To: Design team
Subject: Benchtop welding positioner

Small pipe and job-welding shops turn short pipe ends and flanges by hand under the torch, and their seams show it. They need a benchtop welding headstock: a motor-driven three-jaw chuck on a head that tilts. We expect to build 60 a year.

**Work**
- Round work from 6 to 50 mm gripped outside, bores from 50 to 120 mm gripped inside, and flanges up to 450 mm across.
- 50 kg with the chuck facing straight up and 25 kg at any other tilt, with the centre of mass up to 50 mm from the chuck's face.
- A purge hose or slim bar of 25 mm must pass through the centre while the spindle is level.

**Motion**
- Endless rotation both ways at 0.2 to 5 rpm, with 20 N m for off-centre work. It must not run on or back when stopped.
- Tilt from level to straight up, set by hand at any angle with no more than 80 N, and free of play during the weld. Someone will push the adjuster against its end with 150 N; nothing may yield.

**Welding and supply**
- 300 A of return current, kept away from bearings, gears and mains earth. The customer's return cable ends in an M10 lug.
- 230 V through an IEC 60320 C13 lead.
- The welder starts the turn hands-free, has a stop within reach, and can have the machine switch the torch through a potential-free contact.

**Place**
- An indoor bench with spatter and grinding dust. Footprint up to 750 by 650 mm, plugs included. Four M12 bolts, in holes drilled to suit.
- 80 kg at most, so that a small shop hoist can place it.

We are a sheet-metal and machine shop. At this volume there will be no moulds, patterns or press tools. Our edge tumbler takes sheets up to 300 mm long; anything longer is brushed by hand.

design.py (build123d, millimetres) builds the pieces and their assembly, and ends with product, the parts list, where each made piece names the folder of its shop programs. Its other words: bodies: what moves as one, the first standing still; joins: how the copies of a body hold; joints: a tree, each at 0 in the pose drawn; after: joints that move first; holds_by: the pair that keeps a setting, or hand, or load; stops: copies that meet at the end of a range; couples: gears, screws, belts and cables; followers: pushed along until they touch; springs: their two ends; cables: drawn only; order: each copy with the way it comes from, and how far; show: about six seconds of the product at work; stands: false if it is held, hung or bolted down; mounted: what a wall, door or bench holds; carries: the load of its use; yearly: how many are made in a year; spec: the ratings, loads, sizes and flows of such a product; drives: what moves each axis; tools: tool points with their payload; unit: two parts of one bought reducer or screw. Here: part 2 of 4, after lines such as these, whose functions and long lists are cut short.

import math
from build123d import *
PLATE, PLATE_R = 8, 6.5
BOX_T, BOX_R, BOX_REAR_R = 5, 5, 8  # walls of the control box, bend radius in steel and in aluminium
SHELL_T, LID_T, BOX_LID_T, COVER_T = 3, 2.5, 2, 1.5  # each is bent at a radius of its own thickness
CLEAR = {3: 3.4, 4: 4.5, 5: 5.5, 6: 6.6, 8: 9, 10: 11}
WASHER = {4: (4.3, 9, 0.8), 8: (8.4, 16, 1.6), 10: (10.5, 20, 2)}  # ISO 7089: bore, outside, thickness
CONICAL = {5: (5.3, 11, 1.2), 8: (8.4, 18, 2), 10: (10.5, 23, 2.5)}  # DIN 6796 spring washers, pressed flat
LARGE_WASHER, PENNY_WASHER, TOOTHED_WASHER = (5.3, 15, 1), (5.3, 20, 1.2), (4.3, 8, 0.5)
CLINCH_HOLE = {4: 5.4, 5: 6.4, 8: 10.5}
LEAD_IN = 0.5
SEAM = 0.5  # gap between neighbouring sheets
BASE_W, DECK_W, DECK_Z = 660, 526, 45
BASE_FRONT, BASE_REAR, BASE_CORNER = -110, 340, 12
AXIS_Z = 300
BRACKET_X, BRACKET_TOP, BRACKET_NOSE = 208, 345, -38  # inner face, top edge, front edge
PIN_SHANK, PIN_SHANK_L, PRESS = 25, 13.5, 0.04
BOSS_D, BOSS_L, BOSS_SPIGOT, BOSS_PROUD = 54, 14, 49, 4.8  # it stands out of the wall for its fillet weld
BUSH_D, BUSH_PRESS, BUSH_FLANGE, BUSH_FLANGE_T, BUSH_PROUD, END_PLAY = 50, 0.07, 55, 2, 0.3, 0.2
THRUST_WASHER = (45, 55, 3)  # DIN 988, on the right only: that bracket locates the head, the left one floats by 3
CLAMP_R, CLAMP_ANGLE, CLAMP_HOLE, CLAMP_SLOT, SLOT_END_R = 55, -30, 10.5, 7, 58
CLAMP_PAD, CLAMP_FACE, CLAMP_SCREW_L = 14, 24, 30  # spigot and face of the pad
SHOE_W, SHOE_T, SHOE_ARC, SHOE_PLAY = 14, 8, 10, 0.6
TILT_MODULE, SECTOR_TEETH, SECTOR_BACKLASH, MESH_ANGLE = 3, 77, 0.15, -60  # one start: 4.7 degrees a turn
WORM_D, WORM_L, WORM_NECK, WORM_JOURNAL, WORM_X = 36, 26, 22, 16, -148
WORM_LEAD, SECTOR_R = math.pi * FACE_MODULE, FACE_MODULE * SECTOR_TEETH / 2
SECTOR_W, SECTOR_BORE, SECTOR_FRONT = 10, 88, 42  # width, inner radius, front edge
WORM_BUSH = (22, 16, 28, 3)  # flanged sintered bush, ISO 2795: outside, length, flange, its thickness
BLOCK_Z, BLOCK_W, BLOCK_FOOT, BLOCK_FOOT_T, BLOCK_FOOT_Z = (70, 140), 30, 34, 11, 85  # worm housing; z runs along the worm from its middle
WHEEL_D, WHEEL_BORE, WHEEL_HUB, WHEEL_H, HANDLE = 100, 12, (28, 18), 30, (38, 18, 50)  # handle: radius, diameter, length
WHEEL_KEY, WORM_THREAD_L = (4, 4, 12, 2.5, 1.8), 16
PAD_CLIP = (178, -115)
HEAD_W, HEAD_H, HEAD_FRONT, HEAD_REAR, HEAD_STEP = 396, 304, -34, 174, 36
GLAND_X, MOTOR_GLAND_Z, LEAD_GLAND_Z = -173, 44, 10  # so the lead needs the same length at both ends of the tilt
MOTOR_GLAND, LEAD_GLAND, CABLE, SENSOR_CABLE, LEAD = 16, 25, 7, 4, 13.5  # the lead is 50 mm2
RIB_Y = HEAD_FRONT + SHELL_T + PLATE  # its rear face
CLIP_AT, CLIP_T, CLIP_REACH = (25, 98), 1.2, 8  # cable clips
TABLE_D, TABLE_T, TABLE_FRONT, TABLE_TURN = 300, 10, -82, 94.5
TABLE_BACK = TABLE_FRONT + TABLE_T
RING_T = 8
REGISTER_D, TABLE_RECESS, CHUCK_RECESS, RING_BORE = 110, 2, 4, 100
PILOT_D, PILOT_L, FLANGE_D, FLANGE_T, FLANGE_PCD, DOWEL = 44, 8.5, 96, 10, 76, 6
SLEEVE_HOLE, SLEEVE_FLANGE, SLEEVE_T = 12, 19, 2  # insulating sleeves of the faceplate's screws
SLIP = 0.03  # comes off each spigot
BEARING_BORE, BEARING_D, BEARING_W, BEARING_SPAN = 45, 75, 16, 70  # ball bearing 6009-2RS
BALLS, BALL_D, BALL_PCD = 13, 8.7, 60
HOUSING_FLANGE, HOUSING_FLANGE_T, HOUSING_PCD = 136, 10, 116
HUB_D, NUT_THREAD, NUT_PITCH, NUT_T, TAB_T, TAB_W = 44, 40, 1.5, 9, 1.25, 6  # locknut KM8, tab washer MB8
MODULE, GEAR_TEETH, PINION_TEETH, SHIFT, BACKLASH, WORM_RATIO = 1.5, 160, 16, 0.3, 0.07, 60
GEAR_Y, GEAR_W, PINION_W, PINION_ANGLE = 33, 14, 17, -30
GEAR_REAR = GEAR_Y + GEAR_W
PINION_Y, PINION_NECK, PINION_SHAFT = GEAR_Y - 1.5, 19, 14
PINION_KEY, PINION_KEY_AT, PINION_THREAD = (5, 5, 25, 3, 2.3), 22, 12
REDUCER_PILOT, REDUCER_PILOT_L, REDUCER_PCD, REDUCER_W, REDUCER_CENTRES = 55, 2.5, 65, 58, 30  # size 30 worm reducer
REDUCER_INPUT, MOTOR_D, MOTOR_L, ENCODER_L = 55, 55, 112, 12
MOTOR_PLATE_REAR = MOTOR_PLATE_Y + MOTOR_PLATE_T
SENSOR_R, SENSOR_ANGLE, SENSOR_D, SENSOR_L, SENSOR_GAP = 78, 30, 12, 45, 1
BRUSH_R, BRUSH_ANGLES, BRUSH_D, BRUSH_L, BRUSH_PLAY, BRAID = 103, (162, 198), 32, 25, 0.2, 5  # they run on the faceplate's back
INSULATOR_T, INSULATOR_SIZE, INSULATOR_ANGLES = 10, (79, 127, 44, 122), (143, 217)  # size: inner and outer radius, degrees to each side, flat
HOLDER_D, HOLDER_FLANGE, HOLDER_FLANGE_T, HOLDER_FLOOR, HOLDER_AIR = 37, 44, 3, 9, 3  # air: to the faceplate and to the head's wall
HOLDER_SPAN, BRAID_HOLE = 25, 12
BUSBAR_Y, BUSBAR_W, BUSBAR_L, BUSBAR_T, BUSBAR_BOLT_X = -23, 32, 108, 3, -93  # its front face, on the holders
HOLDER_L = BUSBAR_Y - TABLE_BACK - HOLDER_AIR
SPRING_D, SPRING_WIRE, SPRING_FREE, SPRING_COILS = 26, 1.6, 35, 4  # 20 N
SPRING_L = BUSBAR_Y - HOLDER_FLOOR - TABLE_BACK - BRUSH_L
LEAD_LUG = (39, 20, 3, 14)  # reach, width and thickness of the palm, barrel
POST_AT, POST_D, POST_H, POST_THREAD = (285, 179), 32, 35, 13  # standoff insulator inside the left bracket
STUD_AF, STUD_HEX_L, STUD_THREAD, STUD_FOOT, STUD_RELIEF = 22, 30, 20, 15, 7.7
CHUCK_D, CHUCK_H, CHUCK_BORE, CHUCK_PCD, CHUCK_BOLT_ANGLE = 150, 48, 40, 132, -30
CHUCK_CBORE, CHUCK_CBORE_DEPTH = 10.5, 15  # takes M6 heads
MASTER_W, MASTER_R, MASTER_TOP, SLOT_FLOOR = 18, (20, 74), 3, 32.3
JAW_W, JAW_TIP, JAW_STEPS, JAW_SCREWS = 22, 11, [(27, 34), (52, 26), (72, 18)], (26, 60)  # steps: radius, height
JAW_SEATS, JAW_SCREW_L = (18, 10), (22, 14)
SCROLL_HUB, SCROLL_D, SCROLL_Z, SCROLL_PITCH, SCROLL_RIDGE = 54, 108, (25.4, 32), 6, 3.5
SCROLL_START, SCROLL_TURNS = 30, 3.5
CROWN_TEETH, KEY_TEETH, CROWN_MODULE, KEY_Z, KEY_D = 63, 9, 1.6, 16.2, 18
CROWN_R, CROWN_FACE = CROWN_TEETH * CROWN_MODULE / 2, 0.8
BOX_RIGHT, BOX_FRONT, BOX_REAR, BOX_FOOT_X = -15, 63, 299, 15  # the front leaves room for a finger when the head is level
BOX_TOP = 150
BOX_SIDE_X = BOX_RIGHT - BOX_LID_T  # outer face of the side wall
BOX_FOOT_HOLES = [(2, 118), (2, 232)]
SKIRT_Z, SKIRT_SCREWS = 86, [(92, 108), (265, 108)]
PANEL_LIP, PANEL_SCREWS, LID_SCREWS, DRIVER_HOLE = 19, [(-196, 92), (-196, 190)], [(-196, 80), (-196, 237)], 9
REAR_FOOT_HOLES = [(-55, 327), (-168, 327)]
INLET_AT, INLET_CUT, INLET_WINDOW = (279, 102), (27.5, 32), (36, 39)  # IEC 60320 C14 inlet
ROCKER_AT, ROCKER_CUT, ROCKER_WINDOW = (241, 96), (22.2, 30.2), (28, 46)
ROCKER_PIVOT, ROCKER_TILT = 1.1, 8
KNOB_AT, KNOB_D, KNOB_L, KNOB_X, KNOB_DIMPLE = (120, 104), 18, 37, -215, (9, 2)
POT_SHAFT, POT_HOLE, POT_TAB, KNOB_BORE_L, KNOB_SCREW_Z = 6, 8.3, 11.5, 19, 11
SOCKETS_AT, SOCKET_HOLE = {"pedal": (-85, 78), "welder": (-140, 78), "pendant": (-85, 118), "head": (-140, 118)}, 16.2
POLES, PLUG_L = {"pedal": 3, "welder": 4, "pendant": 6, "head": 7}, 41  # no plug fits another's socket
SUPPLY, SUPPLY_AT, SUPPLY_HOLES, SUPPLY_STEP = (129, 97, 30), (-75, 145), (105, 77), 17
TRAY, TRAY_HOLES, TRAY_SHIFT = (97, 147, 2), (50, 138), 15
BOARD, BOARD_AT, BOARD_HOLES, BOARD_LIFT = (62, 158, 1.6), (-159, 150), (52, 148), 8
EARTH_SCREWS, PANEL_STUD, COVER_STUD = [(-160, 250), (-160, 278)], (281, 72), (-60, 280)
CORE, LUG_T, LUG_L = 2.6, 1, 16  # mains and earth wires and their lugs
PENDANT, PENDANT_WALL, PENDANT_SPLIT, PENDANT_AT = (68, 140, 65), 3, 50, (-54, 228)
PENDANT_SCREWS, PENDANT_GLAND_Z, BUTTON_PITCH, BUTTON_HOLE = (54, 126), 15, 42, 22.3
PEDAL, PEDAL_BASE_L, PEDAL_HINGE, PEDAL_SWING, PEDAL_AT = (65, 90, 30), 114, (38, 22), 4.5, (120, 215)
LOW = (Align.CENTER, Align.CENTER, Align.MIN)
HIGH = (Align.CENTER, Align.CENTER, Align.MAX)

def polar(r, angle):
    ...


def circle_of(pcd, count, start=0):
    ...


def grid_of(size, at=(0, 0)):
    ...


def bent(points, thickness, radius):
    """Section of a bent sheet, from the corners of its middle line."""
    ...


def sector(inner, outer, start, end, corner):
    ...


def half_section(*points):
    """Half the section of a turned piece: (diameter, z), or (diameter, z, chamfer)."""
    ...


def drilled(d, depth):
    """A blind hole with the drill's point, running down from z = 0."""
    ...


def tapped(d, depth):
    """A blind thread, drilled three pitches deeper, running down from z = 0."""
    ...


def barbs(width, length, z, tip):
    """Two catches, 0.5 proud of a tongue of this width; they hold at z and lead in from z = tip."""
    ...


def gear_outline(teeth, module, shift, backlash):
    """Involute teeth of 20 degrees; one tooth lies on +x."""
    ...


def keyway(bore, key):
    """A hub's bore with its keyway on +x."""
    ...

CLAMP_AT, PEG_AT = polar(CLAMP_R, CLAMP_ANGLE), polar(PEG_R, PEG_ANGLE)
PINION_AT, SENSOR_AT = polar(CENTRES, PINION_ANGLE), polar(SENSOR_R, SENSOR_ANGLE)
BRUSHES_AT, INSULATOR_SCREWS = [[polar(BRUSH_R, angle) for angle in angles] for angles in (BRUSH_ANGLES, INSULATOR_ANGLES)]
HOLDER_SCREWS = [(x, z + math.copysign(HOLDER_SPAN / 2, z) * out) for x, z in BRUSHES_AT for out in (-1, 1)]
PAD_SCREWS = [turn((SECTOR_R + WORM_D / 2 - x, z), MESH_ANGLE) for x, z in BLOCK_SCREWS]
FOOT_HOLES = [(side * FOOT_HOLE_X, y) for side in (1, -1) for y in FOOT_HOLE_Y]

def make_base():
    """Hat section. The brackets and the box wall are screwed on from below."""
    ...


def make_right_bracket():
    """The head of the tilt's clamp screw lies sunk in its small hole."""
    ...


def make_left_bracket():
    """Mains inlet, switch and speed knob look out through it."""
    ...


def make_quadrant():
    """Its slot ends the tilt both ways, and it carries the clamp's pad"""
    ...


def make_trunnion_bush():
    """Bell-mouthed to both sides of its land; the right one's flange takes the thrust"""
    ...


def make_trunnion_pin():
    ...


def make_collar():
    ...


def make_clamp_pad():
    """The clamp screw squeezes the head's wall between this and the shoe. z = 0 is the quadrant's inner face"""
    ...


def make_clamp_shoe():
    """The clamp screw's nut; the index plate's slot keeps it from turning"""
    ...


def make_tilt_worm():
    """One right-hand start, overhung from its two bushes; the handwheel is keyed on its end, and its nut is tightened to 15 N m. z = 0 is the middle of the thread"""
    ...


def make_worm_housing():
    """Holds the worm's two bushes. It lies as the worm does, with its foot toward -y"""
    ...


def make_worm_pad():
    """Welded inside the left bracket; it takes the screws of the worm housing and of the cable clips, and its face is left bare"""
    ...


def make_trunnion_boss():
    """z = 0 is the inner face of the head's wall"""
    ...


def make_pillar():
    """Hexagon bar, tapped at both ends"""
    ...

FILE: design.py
def make_screw_sleeve():
    """Insulates a screw of the faceplate; z = 0 is the underside of its flange"""
    bore, d, end = WASHER[8][0], SLEEVE_HOLE - 0.2, TABLE_RECESS - TABLE_T + 0.3
    with BuildPart() as sleeve:
        revolve(half_section((bore, end), (d, end, LEAD_IN), (d, 0), (SLEEVE_FLANGE, 0), (SLEEVE_FLANGE, SLEEVE_T, 0.3), (bore, SLEEVE_T)), Axis.Z)
    return sleeve.part


def make_insulating_plate():
    """Carries the brush holders on the head's front, behind the faceplate"""
    inner, outer, half, flat = INSULATOR_SIZE
    with BuildPart() as plate:
        with BuildSketch():
            add(sector(inner, outer, 180 - half, 180 + half, 12))
            Rectangle(2 * flat, 2 * outer, mode=Mode.INTERSECT)
        extrude(amount=INSULATOR_T)
        for d, places in ((HOLDER_D, BRUSHES_AT), (CLEAR[5], INSULATOR_SCREWS)):
            with Locations(*places):
                Hole(d / 2)
    return plate.part


def make_busbar():
    """Joins both braids to the lead; no joint that carries current is clamped through the laminate"""
    with BuildPart() as busbar:
        with BuildSketch():
            with Locations((BRUSHES_AT[0][0], 0)):
                RectangleRounded(BUSBAR_W, BUSBAR_L, 8)
        extrude(amount=BUSBAR_T)
        for d, places in ((BRAID_HOLE, BRUSHES_AT), (CLEAR[5], HOLDER_SCREWS), (CLINCH_HOLE[8], [(BUSBAR_BOLT_X, 0)])):
            with Locations(*places):
                Hole(d / 2)
    return busbar.part


def make_brush_holder():
    """A cup, open toward the faceplate; the braid leaves through its floor. z = 0 is the busbar"""
    bore, seat = BRUSH_D + BRUSH_PLAY, BUSBAR_Y - HEAD_FRONT + INSULATOR_T
    with BuildPart() as holder:
        revolve(half_section((BRAID_HOLE, 0, 1), (HOLDER_D + PRESS, 0, LEAD_IN), (HOLDER_D + PRESS, seat), (HOLDER_FLANGE, seat, 0.3), (HOLDER_FLANGE, seat + HOLDER_FLANGE_T, 0.3),
                             (HOLDER_D, seat + HOLDER_FLANGE_T), (HOLDER_D, HOLDER_L, LEAD_IN), (bore, HOLDER_L, LEAD_IN), (bore, HOLDER_FLOOR), (BRAID_HOLE, HOLDER_FLOOR)), Axis.Z)
        with Locations(*circle_of(HOLDER_SPAN, 2, 90)):
            Hole(5 / 2)
    return holder.part


def make_brush_spring():
    with BuildPart() as spring:
        Cylinder(SPRING_D / 2, SPRING_L, align=LOW)
        Hole(SPRING_D / 2 - SPRING_WIRE)
    return spring.part


def make_return_stud():
    """Its foot clamps the head's lead on the standoff insulator; the welder's return lead is bolted to its top, against a spanner on the hexagon"""
    with BuildPart() as stud:
        with BuildSketch():
            RegularPolygon(STUD_AF / 2, 6, major_radius=False)
        extrude(amount=STUD_HEX_L)
        revolve(half_section((0, -STUD_FOOT), (10, -STUD_FOOT, 1), (10, -3), (STUD_RELIEF, -3), (STUD_RELIEF, 0), (0, 0)), Axis.Z)
        with Locations((0, 0, STUD_HEX_L)):
            add(tapped(10, STUD_THREAD), mode=Mode.SUBTRACT)
    return stud.part


# ================================================================ control box; x, y and z as in the product
def make_box_front():
    with BuildPart() as front:
        with BuildSketch(Plane.XZ):
            with Locations((-BRACKET_X, DECK_Z)):
                Rectangle(BOX_RIGHT + BRACKET_X, BOX_TOP - DECK_Z, align=Align.MIN)
        extrude(amount=-BOX_T)
    return front.part


def make_box_side():
    wall, foot = BOX_SIDE_X - BOX_T / 2, DECK_Z + BOX_T / 2
    with BuildPart() as side:
        with BuildSketch(Plane.XZ.offset(SEAM - BOX_REAR)):
            add(bent([(wall, BOX_TOP - 2 * BOX_LID_T), (wall, foot), (BOX_FOOT_X, foot)], BOX_T, BOX_R))
        extrude(amount=BOX_REAR - SEAM - BOX_FRONT - BOX_T)
        fillet(side.edges().filter_by(Axis.Z).group_by(Axis.X)[-1], 6)
        with Locations(*BOX_FOOT_HOLES):
            Hole(5 / 2)
        with Locations(Plane.YZ):
            with Locations(*SKIRT_SCREWS):
                Hole(3 / 2)
    return side.part


def make_box_cover():
    top, skirt = BOX_TOP - BOX_LID_T / 2, BOX_RIGHT - BOX_LID_T / 2
    with BuildPart() as cover:
        with BuildSketch(Plane.XZ.offset(SEAM - BOX_REAR)):
            add(bent([(SEAM - BRACKET_X, top), (skirt, top), (skirt, SKIRT_Z)], BOX_LID_T, BOX_LID_T))
        extrude(amount=BOX_REAR - BOX_FRONT - BOX_T - 2 * SEAM)
        fillet(cover.edges().filter_by(Axis.X).group_by(Axis.Z)[0], 4)
        with Locations(*LID_SCREWS):
            Hole(CLEAR[4] / 2)
        with Locations(COVER_STUD):
            Hole(4 / 2)
        with Locations(Plane.YZ), Locations(*SKIRT_SCREWS):
            Hole(CLEAR[3] / 2)
    return cover.part


def make_box_rear():
    """Carries the sockets for head, pendant, pedal and welder."""
    wall, foot = BOX_REAR + BOX_T / 2, DECK_Z + BOX_T / 2
    with BuildPart() as rear:
        with BuildSketch(Plane.YZ.offset(SEAM - BRACKET_X)):
            add(bent([(wall, BOX_TOP), (wall, foot), (BASE_REAR, foot)], BOX_T, BOX_REAR_R))
        extrude(amount=BOX_RIGHT + BRACKET_X - SEAM)
        with Locations(*REAR_FOOT_HOLES):
            Hole(CLEAR[5] / 2)
        with Locations(Plane.XZ.offset(-BOX_REAR)), Locations(*SOCKETS_AT.values()):
            Hole(SOCKET_HOLE / 2)
    return rear.part


def make_control_panel():
    """Left wall of the box; inlet, switch and potentiometer sit in it behind the bracket's windows"""
    wall, lip = COVER_T / 2 - BRACKET_X, PANEL_LIP - BRACKET_X
    low, high = DECK_Z + COVER_T / 2, BOX_TOP - BOX_LID_T - COVER_T / 2
    with BuildPart() as panel:
        with BuildSketch(Plane.XZ.offset(SEAM - BOX_REAR)):
            add(bent([(lip, low), (wall, low), (wall, high), (lip, high)], COVER_T, COVER_T))
        extrude(amount=BOX_REAR - BOX_FRONT - BOX_T - 2 * SEAM)
        for z, d, places in ((low, CLEAR[4], PANEL_SCREWS), (high, DRIVER_HOLE, PANEL_SCREWS), (high, CLINCH_HOLE[4], LID_SCREWS)):
            with Locations(*[(x, y, z) for x, y in places]):
                Cylinder(d / 2, 2 * COVER_T, mode=Mode.SUBTRACT)
        with BuildSketch(Plane.YZ.offset(wall)):
            with Locations(INLET_AT):
                RectangleRounded(*INLET_CUT, 2)
            with Locations(ROCKER_AT):
                Rectangle(*ROCKER_CUT)
            with Locations(PANEL_STUD):
                Circle(4 / 2)
            with Locations(KNOB_AT):
                Circle(POT_HOLE / 2)
                with Locations((POT_TAB, 0)):
                    Circle(1.5)
        extrude(amount=COVER_T, both=True, mode=Mode.SUBTRACT)
    return panel.part


def make_supply_tray():
    """The supply is screwed to it from below, and lifts out with it"""
    with BuildPart() as tray:
        with BuildSketch():
            RectangleRounded(*TRAY[:2], 4)
        extrude(amount=TRAY[2])
        with Locations(*grid_of(TRAY_HOLES, (TRAY_SHIFT, 0)), *grid_of(SUPPLY_HOLES[::-1])):
            Hole(CLEAR[3] / 2)
    return tray.part


def make_speed_knob():
    dimple, deep = KNOB_DIMPLE
    with BuildPart() as knob:
        revolve(half_section((0, 0), (KNOB_D, 0, LEAD_IN), (KNOB_D, KNOB_L, 1), (dimple, KNOB_L), (dimple, KNOB_L - deep), (0, KNOB_L - deep)), Axis.Z)
        with Locations(Rot(180, 0, 0)):
            add(drilled(POT_SHAFT + 0.1, KNOB_BORE_L), mode=Mode.SUBTRACT)
        with BuildSketch(Plane.YZ):  # set screw
            with Locations((0, KNOB_SCREW_Z)):
                Circle(4 / 2)
        extrude(amount=KNOB_D, mode=Mode.SUBTRACT)
    return knob.part


def make_speed_board():
    with BuildPart() as board:
        Box(*BOARD, align=LOW)
        with Locations(*grid_of(BOARD_HOLES)):
            Hole(3.2 / 2)
    return board.part


# ================================================================ bought: scroll chuck
def make_chuck_body():
    groove = SCROLL_Z[1] + SCROLL_RIDGE + 0.2
    with BuildPart() as body:
        revolve(half_section((CHUCK_BORE, CHUCK_RECESS + 3), (SCROLL_HUB, CHUCK_RECESS + 3), (SCROLL_HUB, groove), (SCROLL_D + 0.4, groove),
                             (SCROLL_D + 0.4, CHUCK_RECESS + 3), (REGISTER_D, CHUCK_RECESS + 3), (REGISTER_D, 0, LEAD_IN), (CHUCK_D, 0, 0.3),
                             (CHUCK_D, CHUCK_H, 0.3), (CHUCK_BORE, CHUCK_H)), Axis.Z)
        for angle in (0, 120, 240):
            with BuildSketch(Plane.YZ.rotated((0, 0, angle))):  # jaw slot with two guide ribs
                with Locations((0, SLOT_FLOOR - 1.8)):
                    Rectangle(MASTER_W + 0.1, CHUCK_H, align=(Align.CENTER, Align.MIN))
                with Locations((MASTER_W / 2, CHUCK_H - 6), (-MASTER_W / 2, CHUCK_H - 6)):
                    Rectangle(5, 4, mode=Mode.SUBTRACT)
            extrude(amount=CHUCK_D, mode=Mode.SUBTRACT)
        with Locations(*[(x, y, CHUCK_H) for x, y in circle_of(CHUCK_PCD, 3, CHUCK_BOLT_ANGLE)]):
            CounterBoreHole(CLEAR[6] / 2, CHUCK_CBORE / 2, CHUCK_CBORE_DEPTH)
        with Locations(Location((0, 0, KEY_Z), (0, -90, 0))):  # the pinion's two journals
            with Locations((0, 0, SCROLL_HUB / 2 + 5)):
                Cylinder(KEY_D / 2 + 0.05, CHUCK_D, align=LOW, mode=Mode.SUBTRACT)
            with Locations((0, 0, CHUCK_BORE / 2 + 1.8)):
                Cylinder(3.55, 12, align=LOW, mode=Mode.SUBTRACT)
    return body.part


def make_chuck_back():
    with BuildPart() as back:
        revolve(half_section((CHUCK_BORE, 0), (REGISTER_D, 0), (REGISTER_D, 3), (CHUCK_BORE, 3)), Axis.Z)
    return back.part


def make_scroll():
    """A spiral ridge in front and bevel teeth behind."""
    low, high = SCROLL_Z
    ridge, steps = SCROLL_PITCH / 2 - 0.2, int(SCROLL_TURNS * 16)
    pitch_line, quarter, lean = KEY_TEETH * CROWN_MODULE / 2, math.pi * CROWN_MODULE / 4 - 0.3, math.tan(math.radians(20))
    tooth = [(side * (quarter + (h - 0.4 * CROWN_MODULE) * lean), pitch_line + h) for side, h in ((-1, -0.5 * CROWN_MODULE), (1, -0.5 * CROWN_MODULE), (1, 4.5), (-1, 4.5))]
    sections = [Plane(origin=(CROWN_R * f, 0, KEY_Z), x_dir=(0, 1, 0), z_dir=(1, 0, 0)) * Polygon(*[(u * f, v * f) for u, v in tooth], align=None) for f in (CROWN_FACE, 1)]
    crown_tooth = loft(sections) & Box(CHUCK_D, CHUCK_D, low + 0.01, align=LOW)
    with BuildPart() as scroll:
        revolve(half_section((SCROLL_HUB + 0.1, low - 2), (SCROLL_HUB + 12, low - 2), (SCROLL_HUB + 12, low), (SCROLL_D, low), (SCROLL_D, high), (SCROLL_HUB + 0.1, high)), Axis.Z)
        with BuildSketch(Plane.XY.offset(high)):
            with BuildLine():
                inner, outer = [Spline(*[polar(SCROLL_START + side * ridge / 2 + SCROLL_PITCH * k / 16, k * 360 / 16) for k in range(steps + 1)]) for side in (-1, 1)]
                Line(inner @ 0, outer @ 0)
                Line(inner @ 1, outer @ 1)
            make_face()
        extrude(amount=SCROLL_RIDGE)
        with PolarLocations(0, CROWN_TEETH):
            add(crown_tooth)
    return scroll.part


def make_chuck_pinion():
    """z is the radius from the chuck's axis; the key goes into the square."""
    teeth = gear_outline(KEY_TEETH, CROWN_MODULE, 0.2, 0.2)
    with BuildPart() as pinion:
        loft([Pos(0, 0, CROWN_R * f) * scale(teeth, f, about=(0, 0, 0), mode=Mode.PRIVATE) for f in (CROWN_FACE, 1)])
        revolve(half_section((0, CHUCK_BORE / 2 + 2), (7, CHUCK_BORE / 2 + 2), (7, CROWN_R), (10, CROWN_R), (10, CROWN_R + 1), (KEY_D, CROWN_R + 1),
                             (KEY_D, CHUCK_D / 2 - 0.6, LEAD_IN), (0, CHUCK_D / 2 - 0.6)), Axis.Z)
        with Locations((0, 0, CHUCK_D / 2)):
            Box(9, 9, 13, align=HIGH, mode=Mode.SUBTRACT)
    return pinion.part


def make_master_jaw(number):
    """The three differ: their teeth lie a third of the scroll's pitch apart."""
    inner, outer = MASTER_R
    top, under = CHUCK_H + MASTER_TOP, SCROLL_Z[1] + SCROLL_RIDGE + 0.2
    first = SCROLL_START + SCROLL_PITCH * (number / 3 - 1.5)
    with BuildPart() as jaw:
        with BuildSketch(Plane.YZ.offset(inner)):
            with Locations((0, under)):
                Rectangle(MASTER_W, top - under, align=(Align.CENTER, Align.MIN))
            with Locations((MASTER_W / 2, CHUCK_H - 6), (-MASTER_W / 2, CHUCK_H - 6)):
                Rectangle(5.2, 4.1, mode=Mode.SUBTRACT)
            with Locations((0, top)):
                Rectangle(8, 4)  # tongue for the top jaw
        extrude(amount=outer - inner)
        with BuildSketch(Plane.XY.offset(under)):  # lens-shaped teeth suit every radius of the spiral
            lead = SCROLL_PITCH / 2 / math.pi
            for r in (first + SCROLL_PITCH * k for k in range(8)):
                with BuildSketch():
                    with Locations((r + 1.5 - 26, lead)):
                        Circle(26)
                    with Locations((r - 1.5 - 56, lead)):
                        Circle(56, mode=Mode.SUBTRACT)
                    with Locations(((inner + outer) / 2, 0)):
                        Rectangle(outer - inner, MASTER_W, mode=Mode.INTERSECT)
        extrude(amount=SLOT_FLOOR - under)
        with Locations(*[(r, 0, top + 2) for r in JAW_SCREWS]):
            Hole(6 / 2, 13)
    return jaw.part


def make_top_jaw():
    """Three serrated steps and a serrated nose; z = 0 is the chuck's face."""
    (r1, h1), (r2, h2), (r3, h3) = JAW_STEPS
    half = JAW_W / 2
    with BuildPart() as jaw:
        with BuildSketch(Plane.XZ):
            Polygon((JAW_TIP, MASTER_TOP), (r3, MASTER_TOP), (r3, h3 - 0.8), (r3 - 6, h3 - 0.8), (r3 - 6.8, h3), (r2, h3), (r2, h2), (r2 - 10, h2),
                    (r2 - 10.8, h2 + 0.8), (r1, h2 + 0.8), (r1, h1), (JAW_TIP, h1), align=None)
            with Locations((r1, h1 - 2.4), (r1, h1 - 5.2), (r2, h2 - 2.6), (r2, h2 - 5.6), (r3, h3 - 4), (r3, h3 - 8)):
                RegularPolygon(1, 4, mode=Mode.SUBTRACT)
        extrude(amount=half, both=True)
        with BuildSketch():
            side = [(JAW_TIP, 1.5), (JAW_TIP + 5.5, half), (r3 - 6, half), (r3 + 0.5, half - 4)]
            Polygon(*side, *[(x, -y) for x, y in side[::-1]], align=None)
        extrude(amount=h1, dir=(0, 0, 1), mode=Mode.INTERSECT)
        with Locations(*[(JAW_TIP, 0, h1 - 4 - 5.5 * k) for k in range(5)]):
            Box(3.6, JAW_W, 3.6, rotation=(0, 45, 0), mode=Mode.SUBTRACT)
        with Locations((0, 0, MASTER_TOP)):
            Box(2 * CHUCK_D, 8.05, 4.2, mode=Mode.SUBTRACT)
        for r, seat in zip(JAW_SCREWS, JAW_SEATS):
            with Locations((r, 0, h1)):
                CounterBoreHole(CLEAR[6] / 2, 11 / 2, h1 - seat)
    return jaw.part


# ================================================================ bought: gear motor; z = 0 is its mounting face, the worm lies along -y
WORM_AT = Location((REDUCER_CENTRES, 0, REDUCER_W / 2), (90, 0, 0))


def make_reducer_case():
    with BuildPart() as case:
        with BuildSketch(Plane.XY.offset(3)):
            with Locations((8.5, 0)):
                RectangleRounded(97, 80, 8)
        extrude(amount=REDUCER_W - 6)
        Cylinder(75 / 2, REDUCER_W, align=LOW)
        with Locations((0, 0, -REDUCER_PILOT_L)):
            Cylinder((REDUCER_PILOT - SLIP) / 2, REDUCER_W + 2 * REDUCER_PILOT_L - 0.5, align=LOW)
        with Locations((48, 0, 3), (48, 0, REDUCER_W - 3)), GridLocations(0, 12, 1, 5):  # cooling ribs
            Box(20, 7, 8, mode=Mode.SUBTRACT)
        with Locations(WORM_AT):
            Cylinder(21, REDUCER_INPUT, align=LOW)
            with Locations((0, 0, REDUCER_INPUT)):
                Box(MOTOR_D + 1, MOTOR_D + 1, 7, align=HIGH)
            with Locations((0, 0, -36)):
                Cylinder(4.55, 2 * REDUCER_INPUT, align=LOW, mode=Mode.SUBTRACT)
            Cylinder(9.5, 44, mode=Mode.SUBTRACT)
        with Locations((0, 0, REDUCER_W / 2)):
            Cylinder(24, 20.2, mode=Mode.SUBTRACT)
        Hole(25.1 / 2)
        with Locations(*circle_of(REDUCER_PCD, 4, 45)):
            Cylinder(6 / 2, 11, align=LOW, mode=Mode.SUBTRACT)
    return case.part


def make_worm_wheel():
    """Bronze wheel on the hollow output; its teeth are left undrawn"""
    with BuildPart() as wheel:
        with Locations((0, 0, REDUCER_W / 2)):
            Cylinder(25 / 2, REDUCER_W + 2 * REDUCER_PILOT_L)
            Cylinder(21.4, 20)
        extrude(keyway(PINION_SHAFT, PINION_KEY), 2 * REDUCER_W, both=True, mode=Mode.SUBTRACT)
    return wheel.part


def make_motor_stator():
    """Can, magnets, end shields, the encoder's reader and the keyed socket; z = 0 is the reducer's input flange."""
    with BuildPart() as stator:
        revolve(half_section((9.1, 0), (MOTOR_D, 0), (MOTOR_D, MOTOR_L - ENCODER_L - 18), (MOTOR_D - 2, MOTOR_L - ENCODER_L - 18), (MOTOR_D - 2, MOTOR_L, 3), (0, MOTOR_L), (0, MOTOR_L - 3),
                             (9.1, MOTOR_L - 3), (9.1, MOTOR_L - 10), (39, MOTOR_L - 10), (39, 8), (9.1, 8)), Axis.Z)
        with Locations((14, 0, MOTOR_L - 10)):
            Box(10, 10, 5, align=HIGH)
        with Locations((0, 0, MOTOR_L)):
            Box(20, 14, 8, align=LOW)
            with Locations((0, 0, 2)):
                Box(17, 11, 8, align=LOW, mode=Mode.SUBTRACT)
                Box(21, 5, 3.6, align=LOW, mode=Mode.SUBTRACT)
                with Locations((5, 5.5)):  # key
                    Box(2, 3, 6, align=LOW)
    return stator.part


def make_motor_rotor():
    """Worm, armature, commutator and encoder disc on one shaft."""
    with BuildPart() as rotor:
        a, b = -REDUCER_INPUT - 21.9, -REDUCER_INPUT + 21.9
        revolve(half_section((0, -REDUCER_INPUT - 35), (9, -REDUCER_INPUT - 35), (9, a), (17, a), (17, b), (9, b), (9, 14), (38, 14, 3), (38, 70, 3), (20, 70),
                             (20, MOTOR_L - ENCODER_L - 12), (9, MOTOR_L - ENCODER_L - 12), (9, MOTOR_L - 4), (0, MOTOR_L - 4)), Axis.Z)
        with Locations((0, 0, MOTOR_L - 16)):
            Cylinder(15, 1, align=HIGH)
    return rotor.part

def make_motor_plug():
    with BuildPart() as plug:
        Box(16.9, 10.9, 16, align=LOW)
        add(barbs(17, 4, 3.5, 0))
        with Locations((5, 5.5)):
            Box(2.2, 3.2, 6, align=LOW, mode=Mode.SUBTRACT)
        with Locations((0, 0, 6)):
            Box(20, 14, 10, align=LOW)
    return plug.part


# ================================================================ bought: bearings, fasteners and small parts
def make_bearing_inner_ring():
    with BuildPart() as ring:
        revolve(half_section((BEARING_BORE, 0, 1), (54, 0), (54, BEARING_W), (BEARING_BORE, BEARING_W, 1)), Axis.Z)
        with Locations((0, 0, BEARING_W / 2)):
            Torus(BALL_PCD / 2, BALL_D / 2 + 0.03, mode=Mode.SUBTRACT)
    return ring.part


def make_bearing_outer_ring():
    """With its balls and both seals."""
    seal = [(66, 1.5), (54.1, 1.5), (54.1, 0.5), (66, 0.5), (66, 0)]
    with BuildPart() as ring:
        revolve(half_section(*seal, (BEARING_D, 0, 1), (BEARING_D, BEARING_W, 1), *[(d, BEARING_W - z) for d, z in seal[::-1]]), Axis.Z)
        with Locations((0, 0, BEARING_W / 2)), PolarLocations(BALL_PCD / 2, BALLS):
            Sphere(BALL_D / 2)
    return ring.part


def make_locknut():
    with BuildPart() as nut:
        revolve(half_section((NUT_THREAD, 0), (50, 0), (58, 2.3), (58, NUT_T), (NUT_THREAD, NUT_T)), Axis.Z)
        with PolarLocations(29, 4):
            Box(5, 6, 2 * NUT_T, mode=Mode.SUBTRACT)
    return nut.part


def make_tab_washer():
    """Drawn flat; one tab is bent into a slot of the tightened nut"""
    with BuildPart() as washer:
        with BuildSketch():
            Circle(25)
            with PolarLocations(27, 13):
                Rectangle(8, TAB_W - 1)
            Circle(NUT_THREAD / 2 + 0.1, mode=Mode.SUBTRACT)
            with Locations((NUT_THREAD / 2, 0)):
                Rectangle(5, TAB_W)
        extrude(amount=TAB_T)
    return washer.part


def make_key(key, square=False):
    with BuildPart() as part:
        with BuildSketch():
            (Rectangle if square else SlotOverall)(key[2], key[0])
        extrude(amount=key[1])
    return part.part


def make_worm_bush():
    """z = 0 is the underside of its flange."""
    outside, length, flange, thick = WORM_BUSH
    with BuildPart() as bush:
        revolve(half_section((WORM_JOURNAL, thick - length, 0.4), (outside, thick - length, 0.4), (outside, 0), (flange, 0), (flange, thick, 0.4), (WORM_JOURNAL, thick, 0.4)), Axis.Z)
    return bush.part


def make_handwheel():
    """A dished wheel; its revolving handle is drawn fixed"""
    (hub, hub_l), (radius, d, length), rim = WHEEL_HUB, HANDLE, WHEEL_H - 12
    with BuildPart() as wheel:
        revolve(half_section((WHEEL_BORE, 0, LEAD_IN), (hub, 0, LEAD_IN), (hub, hub_l - 6), (WHEEL_D - 20, rim), (WHEEL_D, rim, 3), (WHEEL_D, WHEEL_H, 3),
                             (WHEEL_D - 18, WHEEL_H, 2), (WHEEL_D - 24, rim + 4), (hub + 8, hub_l), (WHEEL_BORE, hub_l, LEAD_IN)), Axis.Z)
        extrude(keyway(WHEEL_BORE, WHEEL_KEY), hub_l, mode=Mode.SUBTRACT)
        with Locations((0, radius, rim + 3)):
            add(revolve(half_section((0, 0), (d - 2, 0), (d - 2, 10), (d - 5, 10), (d, length), (d, length + 9, 3), (0, length + 9)), Axis.Z, mode=Mode.PRIVATE))
    return wheel.part


def make_cap_screw(d, length):
    """ISO 4762"""
    head, key = {3: (5.5, 2.5), 4: (7, 3), 5: (8.5, 4), 6: (10, 5), 8: (13, 6)}[d]
    with BuildPart() as screw:
        revolve(half_section((0, -length), (d, -length, 0.1 * d), (d, 0), (head, 0), (head, d, 0.1 * d), (0, d)), Axis.Z)
        with BuildSketch(Plane.XY.offset(d)):
            RegularPolygon(key / 2, 6, major_radius=False)
        extrude(amount=-0.55 * d, mode=Mode.SUBTRACT)
    return screw.part


def make_button_screw(d, length):
    """ISO 7380"""
    head, key = {3: (5.7, 2), 4: (7.6, 2.5), 5: (9.5, 3), 6: (10.5, 4)}[d]
    high = 0.55 * d
    with BuildPart() as screw:
        with BuildSketch(Plane.XZ):
            with BuildLine():
                Polyline((0.6 * key, high), (0, high), (0, -length), (0.4 * d, -length), (d / 2, 0.1 * d - length), (d / 2, 0), (head / 2, 0), (head / 2, 0.15 * high))
                RadiusArc((head / 2, 0.15 * high), (0.6 * key, high), -0.6 * head)
            make_face()
        revolve(axis=Axis.Z)
        with BuildSketch(Plane.XY.offset(high)):
            RegularPolygon(key / 2, 6, major_radius=False)
        extrude(amount=-0.65 * high, mode=Mode.SUBTRACT)
    return screw.part


def make_set_screw(d, length):
    """ISO 4026"""
    with BuildPart() as screw:
        revolve(half_section((0, -length), (d, -length, 0.12 * d), (d, 0), (0, 0)), Axis.Z)
        with BuildSketch():
            RegularPolygon(d / 4, 6, major_radius=False)
        extrude(amount=-0.5 * d, mode=Mode.SUBTRACT)
    return screw.part


def make_rod(d, length):
    with BuildPart() as rod:
        revolve(half_section((0, -length), (d, -length, 0.6), (d, 0), (0, 0)), Axis.Z)
    return rod.part


def make_bolt(d, length, flange=0):
    """ISO 4017, or DIN 6921 with its flange."""
    flats, high = {6: (10, 4), 8: (13, 8.1), 10: (16, 6.4)}[d]
    with BuildPart() as bolt:
        with BuildSketch():
            RegularPolygon(flats / 2, 6, major_radius=False)
        extrude(amount=high)
        add(make_rod(d, length))
        if flange:
            revolve(half_section((0, 0), (flange, 0), (flange, 1.2), (flats - 1, 2.7), (0, 2.7)), Axis.Z)
    return bolt.part


def make_clinch_stud(d, length):
    with BuildPart() as stud:
        revolve(half_section((0, 0), (d, 0), (d, length, 0.12 * d), (0, length)), Axis.Z)
    return stud.part


def make_washer(bore, outside, thickness):
    with BuildPart() as washer:
        Cylinder(outside / 2, thickness, align=LOW)
        Hole(bore / 2)
    return washer.part


def make_toothed_washer():
    """DIN 6798 A for M4, pressed flat."""
    with BuildPart() as washer:
        add(make_washer(*TOOTHED_WASHER))
        with PolarLocations(4, 11):
            Box(1.8, 0.7, 2, mode=Mode.SUBTRACT)
    return washer.part


def make_nut(d, flats, height):
    with BuildPart() as nut:
        with BuildSketch():
            RegularPolygon(flats / 2, 6, major_radius=False)
        extrude(amount=height)
        Hole(d / 2)
    return nut.part


def make_stop_nut():
    """ISO 7040 M10"""
    with BuildPart() as nut:
        with BuildSketch():
            RegularPolygon(16 / 2, 6, major_radius=False)
        extrude(amount=8.4)
        revolve(half_section((0, 0), (15, 0), (15, 11.4, 1.1), (0, 11.4)), Axis.Z)
        Hole(10 / 2)
    return nut.part


def make_clinch_nut(d):
    body, high = {4: (7.9, 2), 5: (8.7, 2), 8: (12.7, 5.5)}[d]
    with BuildPart() as nut:
        revolve(half_section((d, -0.9), (CLINCH_HOLE[d], -0.9), (CLINCH_HOLE[d], 0), (body, 0), (body, high), (d, high)), Axis.Z)
    return nut.part


def make_dowel(d, length):
    with BuildPart() as dowel:
        revolve(half_section((0, 0), (d, 0, 0.6), (d, length, 0.6), (0, length)), Axis.Z)
    return dowel.part


def make_standoff():
    with BuildPart() as standoff:
        add(make_nut(3, 5.5, BOARD_LIFT))
        with Locations((0, 0, 2)):
            Cylinder(1.5, 8, align=HIGH)
    return standoff.part


def make_brush():
    """z = 0 is its back, where the braid leaves."""
    with BuildPart() as brush:
        revolve(half_section((0, 0), (BRUSH_D, 0, LEAD_IN), (BRUSH_D, BRUSH_L, LEAD_IN), (0, BRUSH_L)), Axis.Z)
    return brush.part


def make_lead_lug(bolt):
    """Tube lug for 50 mm2; the barrel lies along +x."""
    reach, width, thick, barrel = LEAD_LUG
    with BuildPart() as lug:
        with BuildSketch():
            Circle(width / 2)
            Rectangle(reach / 2, width, align=(Align.MIN, Align.CENTER))
        extrude(amount=thick)
        with Locations(Location((reach, 0, barrel / 2), (0, -90, 0))):
            Cylinder(barrel / 2, reach - 16, align=LOW)
            Cylinder(5, reach - 20, align=LOW, mode=Mode.SUBTRACT)
        Hole(bolt / 2 + 0.25)
    return lug.part


def make_post():
    """Standoff insulator with a threaded insert in each end."""
    with BuildPart() as post:
        revolve(half_section((0, 0), (POST_D - 4, 0, 1), (POST_D - 4, POST_H, 1), (0, POST_H)), Axis.Z)
        with BuildSketch(Plane.XY.offset(POST_H / 2)):
            RegularPolygon(POST_D / 2, 6, major_radius=False)
        extrude(amount=POST_H / 5, both=True)
        with Locations((0, 0, 0), (0, 0, POST_H - POST_THREAD)):
            Cylinder(10 / 2, POST_THREAD, align=LOW, mode=Mode.SUBTRACT)
    return post.part


def make_lug(bolt, wire, reach):
    """Ring lug; the barrel lies along +x."""
    with BuildPart() as lug:
        with BuildSketch():
            Circle(bolt + 0.5)
            Rectangle(reach, wire + 2, align=(Align.MIN, Align.CENTER))
        extrude(amount=LUG_T)
        with Locations(Location((reach, 0, wire / 2 + 1), (0, -90, 0))):
            Cylinder(wire / 2 + 1, reach - bolt - 3, align=LOW)
            Cylinder(wire / 2 + 0.1, reach - bolt - 5, align=LOW, mode=Mode.SUBTRACT)
        Hole(bolt / 2 + 0.15)
    return lug.part


def make_cable_clip(cable):
    """Nylon P-clip; the cable runs along x, beside the screw."""
    middle = (cable / 2 + CLIP_REACH, cable / 2 + CLIP_T)
    with BuildPart() as clip:
        with BuildSketch(Plane.YZ):
            with Locations((-5, 0)):
                Rectangle(middle[0] + 5, 2 * CLIP_T, align=Align.MIN)
            with Locations(middle):
                Circle(cable / 2 + CLIP_T)
                Circle(cable / 2, mode=Mode.SUBTRACT)
        extrude(amount=5, both=True)
        Hole(4.4 / 2)
    return clip.part


def make_gland(thread, cable, flats, high):
    with BuildPart() as gland:
        revolve(half_section((cable + 0.4, -8), (thread, -8, 0.7), (thread, 0.6 * high), (flats - 1, 0.6 * high), (flats - 1, high, 0.2 * thread), (cable + 0.4, high)), Axis.Z)
        for z, tall in ((0, 4.5), (6, 0.6 * high - 5)):
            with Locations((0, 0, z)):
                add(make_nut(thread, flats, tall))
    return gland.part


def make_sensor():
    """Inductive switch; z = 0 is the sensing face."""
    with BuildPart() as sensor:
        revolve(half_section((0, 0), (SENSOR_D, 0, LEAD_IN), (SENSOR_D, SENSOR_L, LEAD_IN), (0, SENSOR_L)), Axis.Z)
    return sensor.part


def make_sensor_plug():
    with BuildPart() as plug:
        revolve(half_section((SENSOR_D, -8), (15, -8, LEAD_IN), (15, 4, LEAD_IN), (11, 4), (10, 20), (6, 26), (0, 26), (0, 0), (SENSOR_D, 0)), Axis.Z)
    return plug.part


# ================================================================ bought: electrics
def make_supply_case():
    """Perforated cage; the terminals stand free at +x."""
    length, width, height = SUPPLY
    with BuildPart() as case:
        with Locations((-SUPPLY_STEP / 2, 0)):
            Box(length - SUPPLY_STEP, width, height, align=LOW)
            Box(length - SUPPLY_STEP - 2, width - 2, height - 1, align=LOW, mode=Mode.SUBTRACT)
        with Locations(supply_terminal(3)):
            Box(SUPPLY_STEP + 4, 72, height - 2, align=LOW, mode=Mode.SUBTRACT)
        Box(length, width, 3, align=LOW)
        with BuildSketch(Plane.XZ.offset(width / 2)):
            for row in range(3):
                with Locations((row % 2 * 4.5 - 11, 8 + 7.5 * row)), GridLocations(9, 0, 11, 1):
                    Circle(3)
        extrude(amount=-1, mode=Mode.SUBTRACT)
        with Locations((-SUPPLY_STEP / 2, 0, height)), GridLocations(12, 12, 8, 7):
            Hole(3.5, 1)
        with Locations(*grid_of(SUPPLY_HOLES)):
            Cylinder(1.5, 3, align=LOW, mode=Mode.SUBTRACT)
    return case.part


def supply_terminal(k):
    """x and y of terminal k: L, N, earth, -V, -V, +V, +V."""
    return (SUPPLY[0] - SUPPLY_STEP) / 2, 9.5 * (k - 3)


def make_supply_insert():
    """The supply's board, transformer, capacitors and terminal strip."""
    length, width, height = SUPPLY
    with BuildPart() as insert:
        with Locations((-SUPPLY_STEP / 2, 0, 3)):
            Box(length - SUPPLY_STEP - 4, width - 4, 3, align=LOW)
            with Locations((SUPPLY_STEP / 2, 0)):
                Box(length - SUPPLY_STEP - 4, 68, 3, align=LOW)
            with Locations((5, 22), (-5, -20)):
                Box(75, 36, height - 8, align=LOW)
        with Locations((*supply_terminal(3), 3)):
            Box(SUPPLY_STEP - 1, 68, 14, align=LOW)
            with GridLocations(0, 9.5, 1, 8):
                Box(SUPPLY_STEP - 1, 1.5, 22, align=LOW)
        with Locations(*[(*supply_terminal(k), 17) for k in range(7)]):
            Cylinder(3.3, 2.5, align=LOW)
    return insert.part


def make_terminal_cover():
    """Drawn shut; it flips up for wiring"""
    with BuildPart() as cover:
        with Locations((*supply_terminal(3), 25)):
            Box(SUPPLY_STEP - 1, 68, 1.2, align=LOW)
            with Locations((SUPPLY_STEP / 2, 0, 1.2)):
                Box(1, 68, 5, align=HIGH)
    return cover.part


def make_inlet():
    with BuildPart() as inlet:
        with BuildSketch():
            RectangleRounded(31, 36, 2)
        extrude(amount=3)
        with BuildSketch():
            RectangleRounded(INLET_CUT[0] - 0.4, INLET_CUT[1] - 0.4, 2.3)
        extrude(amount=-24)
        with BuildSketch(Plane.XY.offset(3)):
            Polygon((-12.3, -3.3), (12.3, -3.3), (12.3, 8.3), (7.3, 13.3), (-7.3, 13.3), (-12.3, 8.3), align=None)
        extrude(amount=-16.5, mode=Mode.SUBTRACT)
        with Locations((-7, 3, -14), (7, 3, -14), (0, 7, -14)):
            Box(2, 4, 15.5, align=LOW)
            Box(0.8, 6.3, 18, align=HIGH)
        with BuildSketch(Plane.XZ):  # snaps
            Polygon((13, -COVER_T - 0.1), (14.5, -COVER_T - 0.1), (13, -COVER_T - 7), align=None)
            mirror(about=Plane.YZ)
        extrude(amount=4, both=True)
        with BuildSketch(Plane.XY.offset(3)):  # fuse drawer
            with Locations((0, -10.2)):
                Rectangle(24, 8)
                Rectangle(23, 7, mode=Mode.SUBTRACT)
        extrude(amount=-1.5, mode=Mode.SUBTRACT)
    return inlet.part


def make_mains_switch():
    with BuildPart() as switch:
        Box(25, 32, 2.2, align=LOW)
        Box(ROCKER_CUT[0] - 0.3, ROCKER_CUT[1] - 0.3, 17, align=HIGH)
        with Locations((0, 0, -5.7)):  # the rocker's well and pivots
            Box(20.5, 27.9, 10, align=LOW, mode=Mode.SUBTRACT)
        with Locations((0, 0, ROCKER_PIVOT)):
            Cylinder(0.65, 21.4, rotation=(0, 90, 0), mode=Mode.SUBTRACT)
        with BuildSketch(Plane.YZ):  # snaps
            Polygon((14.5, -COVER_T - 0.1), (15.7, -COVER_T - 0.1), (14.5, -11), align=None)
            mirror(about=Plane.YZ)
        extrude(amount=5, both=True)
        with Locations((0, 5, -17)), GridLocations(11, 10, 2, 2):
            Box(6.3, 0.8, 9, align=HIGH)
    return switch.part


def make_mains_rocker():
    with BuildPart() as rocker:
        with BuildSketch(Plane.YZ):
            Circle(13.8)
            Polygon((-14, -2), (14, -2), (14, 3.4), (0, 1.4), (-14, 3.4), align=None, mode=Mode.INTERSECT)
        extrude(amount=10.1, both=True)
        Cylinder(0.6, 21.3, rotation=(0, 90, 0))
    return rocker.part


def make_potentiometer():
    """z = 0 is the panel's back; the lugs point to +y."""
    with BuildPart() as body:
        Cylinder(12, 10, align=HIGH)
        Cylinder(4, 8, align=LOW)
        with Locations((0, 8.5, -2.6)):
            Box(21.5, 17, 1.4)
        with Locations((0, 11, -3.55)), GridLocations(7.5, 0, 3, 1):
            Box(2.2, 22, 0.5)
        with Locations((-POT_TAB, 0, 0.2)):
            Box(0.9, 2.4, 2)
        with Locations((0, 0, -1.5)):
            Cylinder(POT_SHAFT / 2 + 0.05, 10, align=LOW, mode=Mode.SUBTRACT)
    return body.part


def make_potentiometer_shaft():
    with BuildPart() as shaft:
        revolve(half_section((0, -1.4), (POT_SHAFT, -1.4), (POT_SHAFT, 25, LEAD_IN), (0, 25)), Axis.Z)
    return shaft.part


def make_button_body():
    """22 mm operator without its contact blocks; z = 0 is the panel's front."""
    with BuildPart() as body:
        revolve(half_section((0, -16), (22, -16), (22, 0), (29.5, 0), (29.5, 10, 1.2), (18.3, 10), (18.3, 3), (0, 3)), Axis.Z)
        with Locations((0, 0, -16)):
            Box(14.9, 14.9, 5, align=HIGH)
        add(barbs(15, 5, -18, -21))
    return body.part


def make_contact_blocks(blocks):
    with BuildPart() as contacts:
        with Locations((0, 0, -16)):
            Box(29.5, 29.5, 6, align=HIGH)
            Box(15, 15, 5, align=HIGH, mode=Mode.SUBTRACT)
        with Locations((0, 0, -17.9)):
            Box(17, 6, 3.1, align=HIGH, mode=Mode.SUBTRACT)
        with Locations((0, 0, -22)), GridLocations(10, 0, blocks, 1):
            Box(9.7, 38, 25, align=HIGH)
        with Locations((0, 0, -47)), GridLocations(10, 28, blocks, 2):
            Cylinder(3.2, 2, align=LOW, mode=Mode.SUBTRACT)
    return contacts.part


def make_stop_head():
    with BuildPart() as head:
        with Locations((0, 0, 20)):
            Cylinder(20, 19, align=LOW)
        fillet(head.edges().group_by(Axis.Z)[-1], 9)
        with Locations((0, 0, 8)):
            Cylinder(9, 14, align=LOW)
    return head.part


def make_selector_handle():
    with BuildPart() as handle:
        with Locations((0, 0, 3)):
            Cylinder(9, 8, align=LOW)
        with BuildSketch(Plane.XY.offset(10.3)):
            RectangleRounded(8, 27, 3.5)
        extrude(amount=15, taper=3)
    return handle.part


def make_socket(pins):
    """Keyed round panel socket, mounted from the front."""
    with BuildPart() as socket:
        revolve(half_section((0, -12), (16, -12, LEAD_IN), (16, 0), (19, 0), (19, 2.5), (16, 2.5), (16, 10, 0.4), (13.2, 10), (13.2, 1), (0, 1)), Axis.Z)
        with Locations((0, 6.6, 1)):
            Box(2.2, 1.2, 10, align=LOW, mode=Mode.SUBTRACT)
        with Locations((0, 0, -16.5)), PolarLocations(3.8, pins, start_angle=90 + 180 / pins):
            Cylinder(0.75, 24.5, align=LOW)
    return socket.part


def make_plug():
    """Round plug with its coupling ring; z = 0 is the panel. Its key and contacts are left undrawn"""
    with BuildPart() as plug:
        revolve(half_section((10, 1.5), (12.9, 1.5, 0.4), (12.9, 10), (16, 10), (16, 3.5), (19, 3.5, LEAD_IN), (19, 14, LEAD_IN), (17, 14), (17, PLUG_L - 11),
                             (CABLE + 4, PLUG_L - 8), (CABLE + 4, PLUG_L), (CABLE, PLUG_L), (CABLE, PLUG_L - 10), (0, PLUG_L - 10), (0, 10), (10, 10)), Axis.Z)
    return plug.part


def pendant_shell(height):
    """Half of the pendant's case, with its floor at z = 0 and a post in each corner."""
    with BuildPart() as shell:
        with BuildSketch():
            RectangleRounded(*PENDANT[:2], 7)
        extrude(amount=height)
        with BuildSketch(Plane.XY.offset(PENDANT_WALL)):
            RectangleRounded(PENDANT[0] - 2 * PENDANT_WALL, PENDANT[1] - 2 * PENDANT_WALL, 4)
            with Locations(*grid_of(PENDANT_SCREWS)):
                Circle(5, mode=Mode.SUBTRACT)
        extrude(amount=height, mode=Mode.SUBTRACT)
    return shell.part


def make_pendant_box():
    with BuildPart() as box:
        add(pendant_shell(PENDANT_SPLIT))
        with Locations(*[(x, y, PENDANT_SPLIT) for x, y in grid_of(PENDANT_SCREWS)]):
            Hole(4 / 2, 12)
        with BuildSketch(Plane.XZ):
            with Locations((0, PENDANT_GLAND_Z)):
                Circle(MOTOR_GLAND / 2 + 0.1)
        extrude(amount=-PENDANT[1], mode=Mode.SUBTRACT)
    return box.part


def make_pendant_lid():
    """z = 0 is its outer face."""
    with BuildPart() as lid:
        add(pendant_shell(PENDANT[2] - PENDANT_SPLIT))
        with GridLocations(0, BUTTON_PITCH, 1, 3):
            Hole(BUTTON_HOLE / 2)
        with Locations(*grid_of(PENDANT_SCREWS)):
            Hole(CLEAR[4] / 2)
    return lid.part


def make_pedal_base():
    """The foot comes from -y; the cable leaves at +y."""
    (width, length, height), (hinge_y, hinge_z) = PEDAL, PEDAL_HINGE
    with BuildPart() as base:
        Box(width, PEDAL_BASE_L, 3, align=LOW)
        fillet(base.edges().filter_by(Axis.Z), 6)
        with Locations((0, 1)):
            Box(width - 7, length - 8, height - 11, align=LOW)
        with Locations((0, hinge_y)):
            Box(width - 16, 7, height - 4.8, align=LOW)
        with Locations((0, hinge_y, hinge_z)):
            Cylinder(2, width - 1, rotation=(0, 90, 0))
        with Locations(Location((0, PEDAL_BASE_L / 2, 10), (-90, 0, 0))):
            Cylinder(CABLE / 2 + 2.5, 20, align=HIGH)
    return base.part


def make_pedal_tread():
    (width, length, height), (hinge_y, hinge_z) = PEDAL, PEDAL_HINGE
    with BuildPart() as tread:
        with Locations((0, 0, height - 15)):
            Box(width, length, 14, align=LOW)
            fillet(tread.edges().filter_by(Axis.Z), 5)
            fillet(tread.edges().group_by(Axis.Z)[-1], 2)
            with Locations((0, 2.5)):
                Box(width - 5, length, 11, align=LOW, mode=Mode.SUBTRACT)
        with Locations((0, -length / 8, height)), GridLocations(0, length / 12, 1, 7):  # ribs
            Box(width - 14, 2.5, 1.5, align=HIGH)
        with Locations((0, hinge_y, hinge_z)):
            Cylinder(2.1, width + 1, rotation=(0, 90, 0), mode=Mode.SUBTRACT)
    return tread.part


# ================================================================ places
def facing(x, y, z, way, across, angle=0):
    return Location(Plane((x, y, z), across, way)) * Rot(0, 0, angle)


def up(x, y, z, angle=0):
    return facing(x, y, z, (0, 0, 1), (1, 0, 0), angle)


def down(x, y, z):
    return facing(x, y, z, (0, 0, -1), (1, 0, 0))


def forward(x, y, z, angle=0):
    """The piece's z points to the front, its x and y lie along x and z."""
    return facing(x, y, z, (0, -1, 0), (1, 0, 0), angle)


def rearward(x, y, z, angle=0):
    """The piece's z points to the rear; its x lies at angle, as seen from the front."""
    return facing(x, y, z, (0, 1, 0), (1, 0, 0), -angle)


def outward(side, x, y, z, angle=0):
    """The piece's z points to the right (1) or left (-1), its y up; x is the distance from the middle."""
    return facing(side * x, y, z, (side, 0, 0), (0, side, 0), angle)


HEAD = Pos(0, 0, AXIS_Z)
SIDES = (1, -1)
TABLE = HEAD * forward(0, TABLE_BACK, 0, TABLE_TURN)
CHUCK = TABLE * Pos(0, 0, TABLE_T + RING_T)
JAWS = [CHUCK * Rot(0, 0, 120 * k) for k in range(3)]
SPINDLE = HEAD * rearward(0, 0, 0, TABLE_TURN)
HOUSING_SCREWS = [HEAD * forward(x, HEAD_FRONT + SHELL_T - HOUSING_FLANGE_T, z) for x, z in circle_of(HOUSING_PCD, 6)]
PINION_TURN = PINION_ANGLE + 180 + GEAR_TEETH / PINION_TEETH * (PINION_ANGLE - TABLE_TURN - 180 / GEAR_TEETH)
PINION = HEAD * rearward(PINION_AT[0], PINION_Y, PINION_AT[1], PINION_TURN)
REDUCER = HEAD * rearward(PINION_AT[0], MOTOR_PLATE_REAR, PINION_AT[1])
MOTOR = REDUCER * WORM_AT * Pos(0, 0, REDUCER_INPUT)
BRUSHES = [HEAD * forward(x, TABLE_BACK + BRUSH_L, z) for x, z in BRUSHES_AT]
SENSOR = HEAD * rearward(SENSOR_AT[0], GEAR_REAR + 4 + SENSOR_GAP, SENSOR_AT[1])
COLLARS = [outward(side, BRACKET_X + PLATE + BUSH_PROUD + END_PLAY, 0, AXIS_Z, 90 - side * 90) for side in SIDES]
CLAMP = HEAD * outward(1, BRACKET_X, *CLAMP_AT)
SECTOR, PAD = [facing(x, 0, AXIS_Z, (1, 0, 0), (0, 1, 0)) for x in (WORM_X, -BRACKET_X)]
SECTOR_FACE = SECTOR * Pos(0, 0, -SECTOR_W / 2)
TILT_WORM = HEAD * facing(WORM_X, *polar(SECTOR_R + WORM_D / 2, MESH_ANGLE), (0, *polar(1, MESH_ANGLE + 90)), (0, *polar(-1, MESH_ANGLE)))
BLOCK_SEATS = [PAD * Pos(*at, PLATE + BLOCK_FOOT_T) for at in PAD_SCREWS]
CABLE_CLIPS = [HEAD * rearward(CLIP_AT[0], RIB_Y, CLIP_AT[1], 180), PAD * Pos(*PAD_CLIP, PLATE + 2 * CLIP_T)]
LEAD_CLIP = PAD * Pos(*PAD_CLIP, PLATE) * Rot(0, 0, 180)
POST = facing(-BRACKET_X, *POST_AT, (1, 0, 0), (0, -1, 0))
LUG_ANGLE = math.degrees(math.atan2(LEAD_GLAND_Z, GLAND_X - BUSBAR_BOLT_X))  # the busbar's lug points at the gland
LEAD_LUGS = [HEAD * rearward(BUSBAR_BOLT_X, BUSBAR_Y + BUSBAR_T, 0, LUG_ANGLE), POST * Pos(0, 0, POST_H)]
STUD = LEAD_LUGS[1] * Pos(0, 0, LEAD_LUG[2])
BOARD_Z = DECK_Z + BOARD_LIFT
SUPPLY_PLACE = up(*SUPPLY_AT, BOARD_Z + TRAY[2], 90)
INLET, ROCKER = outward(-1, BRACKET_X, *INLET_AT), outward(-1, BRACKET_X, *ROCKER_AT)
POT, KNOB = outward(-1, BRACKET_X - COVER_T, *KNOB_AT), outward(-1, -KNOB_X, *KNOB_AT, -90)
SOCKETS = {name: rearward(x, BOX_REAR + BOX_T, z, 180) for name, (x, z) in SOCKETS_AT.items()}
PENDANT_FOOT, PENDANT_TOP, PEDAL_PLACE = up(*PENDANT_AT, BOX_TOP), up(*PENDANT_AT, BOX_TOP + PENDANT[2]), up(*PEDAL_AT, 0)
STOP, SELECTOR, WELD_SWITCH = BUTTONS = [PENDANT_TOP * Pos(0, k * BUTTON_PITCH) * Rot(0, 0, 90) for k in (1, 0, -1)]
CABLE_GLANDS = [HEAD * rearward(GLAND_X, HEAD_STEP, MOTOR_GLAND_Z), PENDANT_FOOT * rearward(0, PENDANT[1] / 2, PENDANT_GLAND_Z)]
HEAD_GLAND = HEAD * rearward(GLAND_X, HEAD_STEP, LEAD_GLAND_Z, 30)
EARTH_STUDS = [facing(-BRACKET_X, *PANEL_STUD, (1, 0, 0), (0, 0, -1)), facing(*COVER_STUD, BOX_TOP, (0, 0, -1), (0, -1, 0))]
EARTH_SEATS = [(up(*EARTH_SCREWS[0], DECK_Z), (0, 180)), (up(*EARTH_SCREWS[1], DECK_Z), (0, 180, -45)),
               (EARTH_STUDS[0] * Pos(0, 0, COVER_T), (0,)), (EARTH_STUDS[1] * Pos(0, 0, BOX_LID_T), (0,))]  # place, angles of its lugs
EARTH_LUGS = [seat * Pos(0, 0, k * LUG_T) * Rot(0, 0, angle) for seat, angles in EARTH_SEATS for k, angle in enumerate(angles)]
EARTH_WASHERS = [seat * Pos(0, 0, len(angles) * LUG_T) for seat, angles in EARTH_SEATS]
HOLDER_SEATS = [HEAD * rearward(x, BUSBAR_Y + BUSBAR_T + LUG_T * (k % 2), z) for k, (x, z) in enumerate(HOLDER_SCREWS)]
BRAID_LUGS = [HEAD * rearward(x, BUSBAR_Y + BUSBAR_T, z, math.copysign(90, z)) for x, z in HOLDER_SCREWS[1::2]]
TERMINAL = STUD * Pos(0, 0, STUD_HEX_L)
TABLE_SCREWS = [TABLE * Pos(x, y, TABLE_T - TABLE_RECESS) for x, y in circle_of(FLANGE_PCD, 6)]
BEHIND, RADIAL = Rot(180, 0, 0), Rot(0, 90, 0)

if __name__ == "__main__":
    bush, pin, collar, boss = make_trunnion_bush(), make_trunnion_pin(), make_collar(), make_trunnion_boss()
    pillar, holder, spring, brush, top_jaw = make_pillar(), make_brush_holder(), make_brush_spring(), make_brush(), make_top_jaw()
    inner_ring, outer_ring = make_bearing_inner_ring(), make_bearing_outer_ring()
    m8x20, m5x12, m4x10, cover_screw = make_cap_screw(8, 20), make_cap_screw(5, 12), make_button_screw(4, 10), make_button_screw(5, 8)
    washer_m8, conical_m5, clinch_m5, ring_nut = make_washer(*WASHER[8]), make_washer(*CONICAL[5]), make_clinch_nut(5), make_washer(22, 29, 6)
    m4x6, m3x6, lug, sleeve = make_button_screw(4, 6), make_button_screw(3, 6), make_lug(5, BRAID, 22), make_screw_sleeve()
    assembly = Compound(children=[
        Location() * make_base(),  # Base-1
        Pos(BRACKET_X, 0, AXIS_Z) * make_right_bracket(),  # Right bracket-1
        Pos(-BRACKET_X, 0, AXIS_Z) * make_left_bracket(),  # Left bracket-1
        outward(1, BRACKET_X - PLATE, 0, AXIS_Z) * make_quadrant(),  # Quadrant-1
        *[outward(side, BRACKET_X, 0, AXIS_Z) * bush for side in SIDES],  # Trunnion bush
        *[down(x, y, DECK_Z - PLATE) * make_bolt(8, 16, flange=18) for x, y in FOOT_HOLES],  # Foot screw
        outward(1, HEAD_W / 2 + BOSS_PROUD, 0, AXIS_Z) * make_washer(*THRUST_WASHER),  # Thrust washer-1
        CLAMP * Pos(0, 0, -PLATE) * make_clamp_pad(),  # Clamp pad-1
        CLAMP * make_cap_screw(6, CLAMP_SCREW_L),  # Clamp screw-1
        outward(1, HEAD_W / 2 - SHELL_T - SHOE_T, 0, AXIS_Z, CLAMP_ANGLE) * make_clamp_shoe(),  # Clamp shoe-1
        PAD * make_worm_pad(),  # Worm pad-1
        TILT_WORM * make_worm_housing(),  # Worm housing-1
        *[place * washer_m8 for place in BLOCK_SEATS],  # Worm housing washer
        *[place * Pos(0, 0, WASHER[8][2]) * m8x20 for place in BLOCK_SEATS],  # Worm housing screw
        *[TILT_WORM * Pos(0, 0, z) * way_out * make_worm_bush() for z, way_out in zip(BLOCK_Z, (BEHIND, Location()))],  # Worm bush
        TILT_WORM * make_tilt_worm(),  # Tilt worm-1
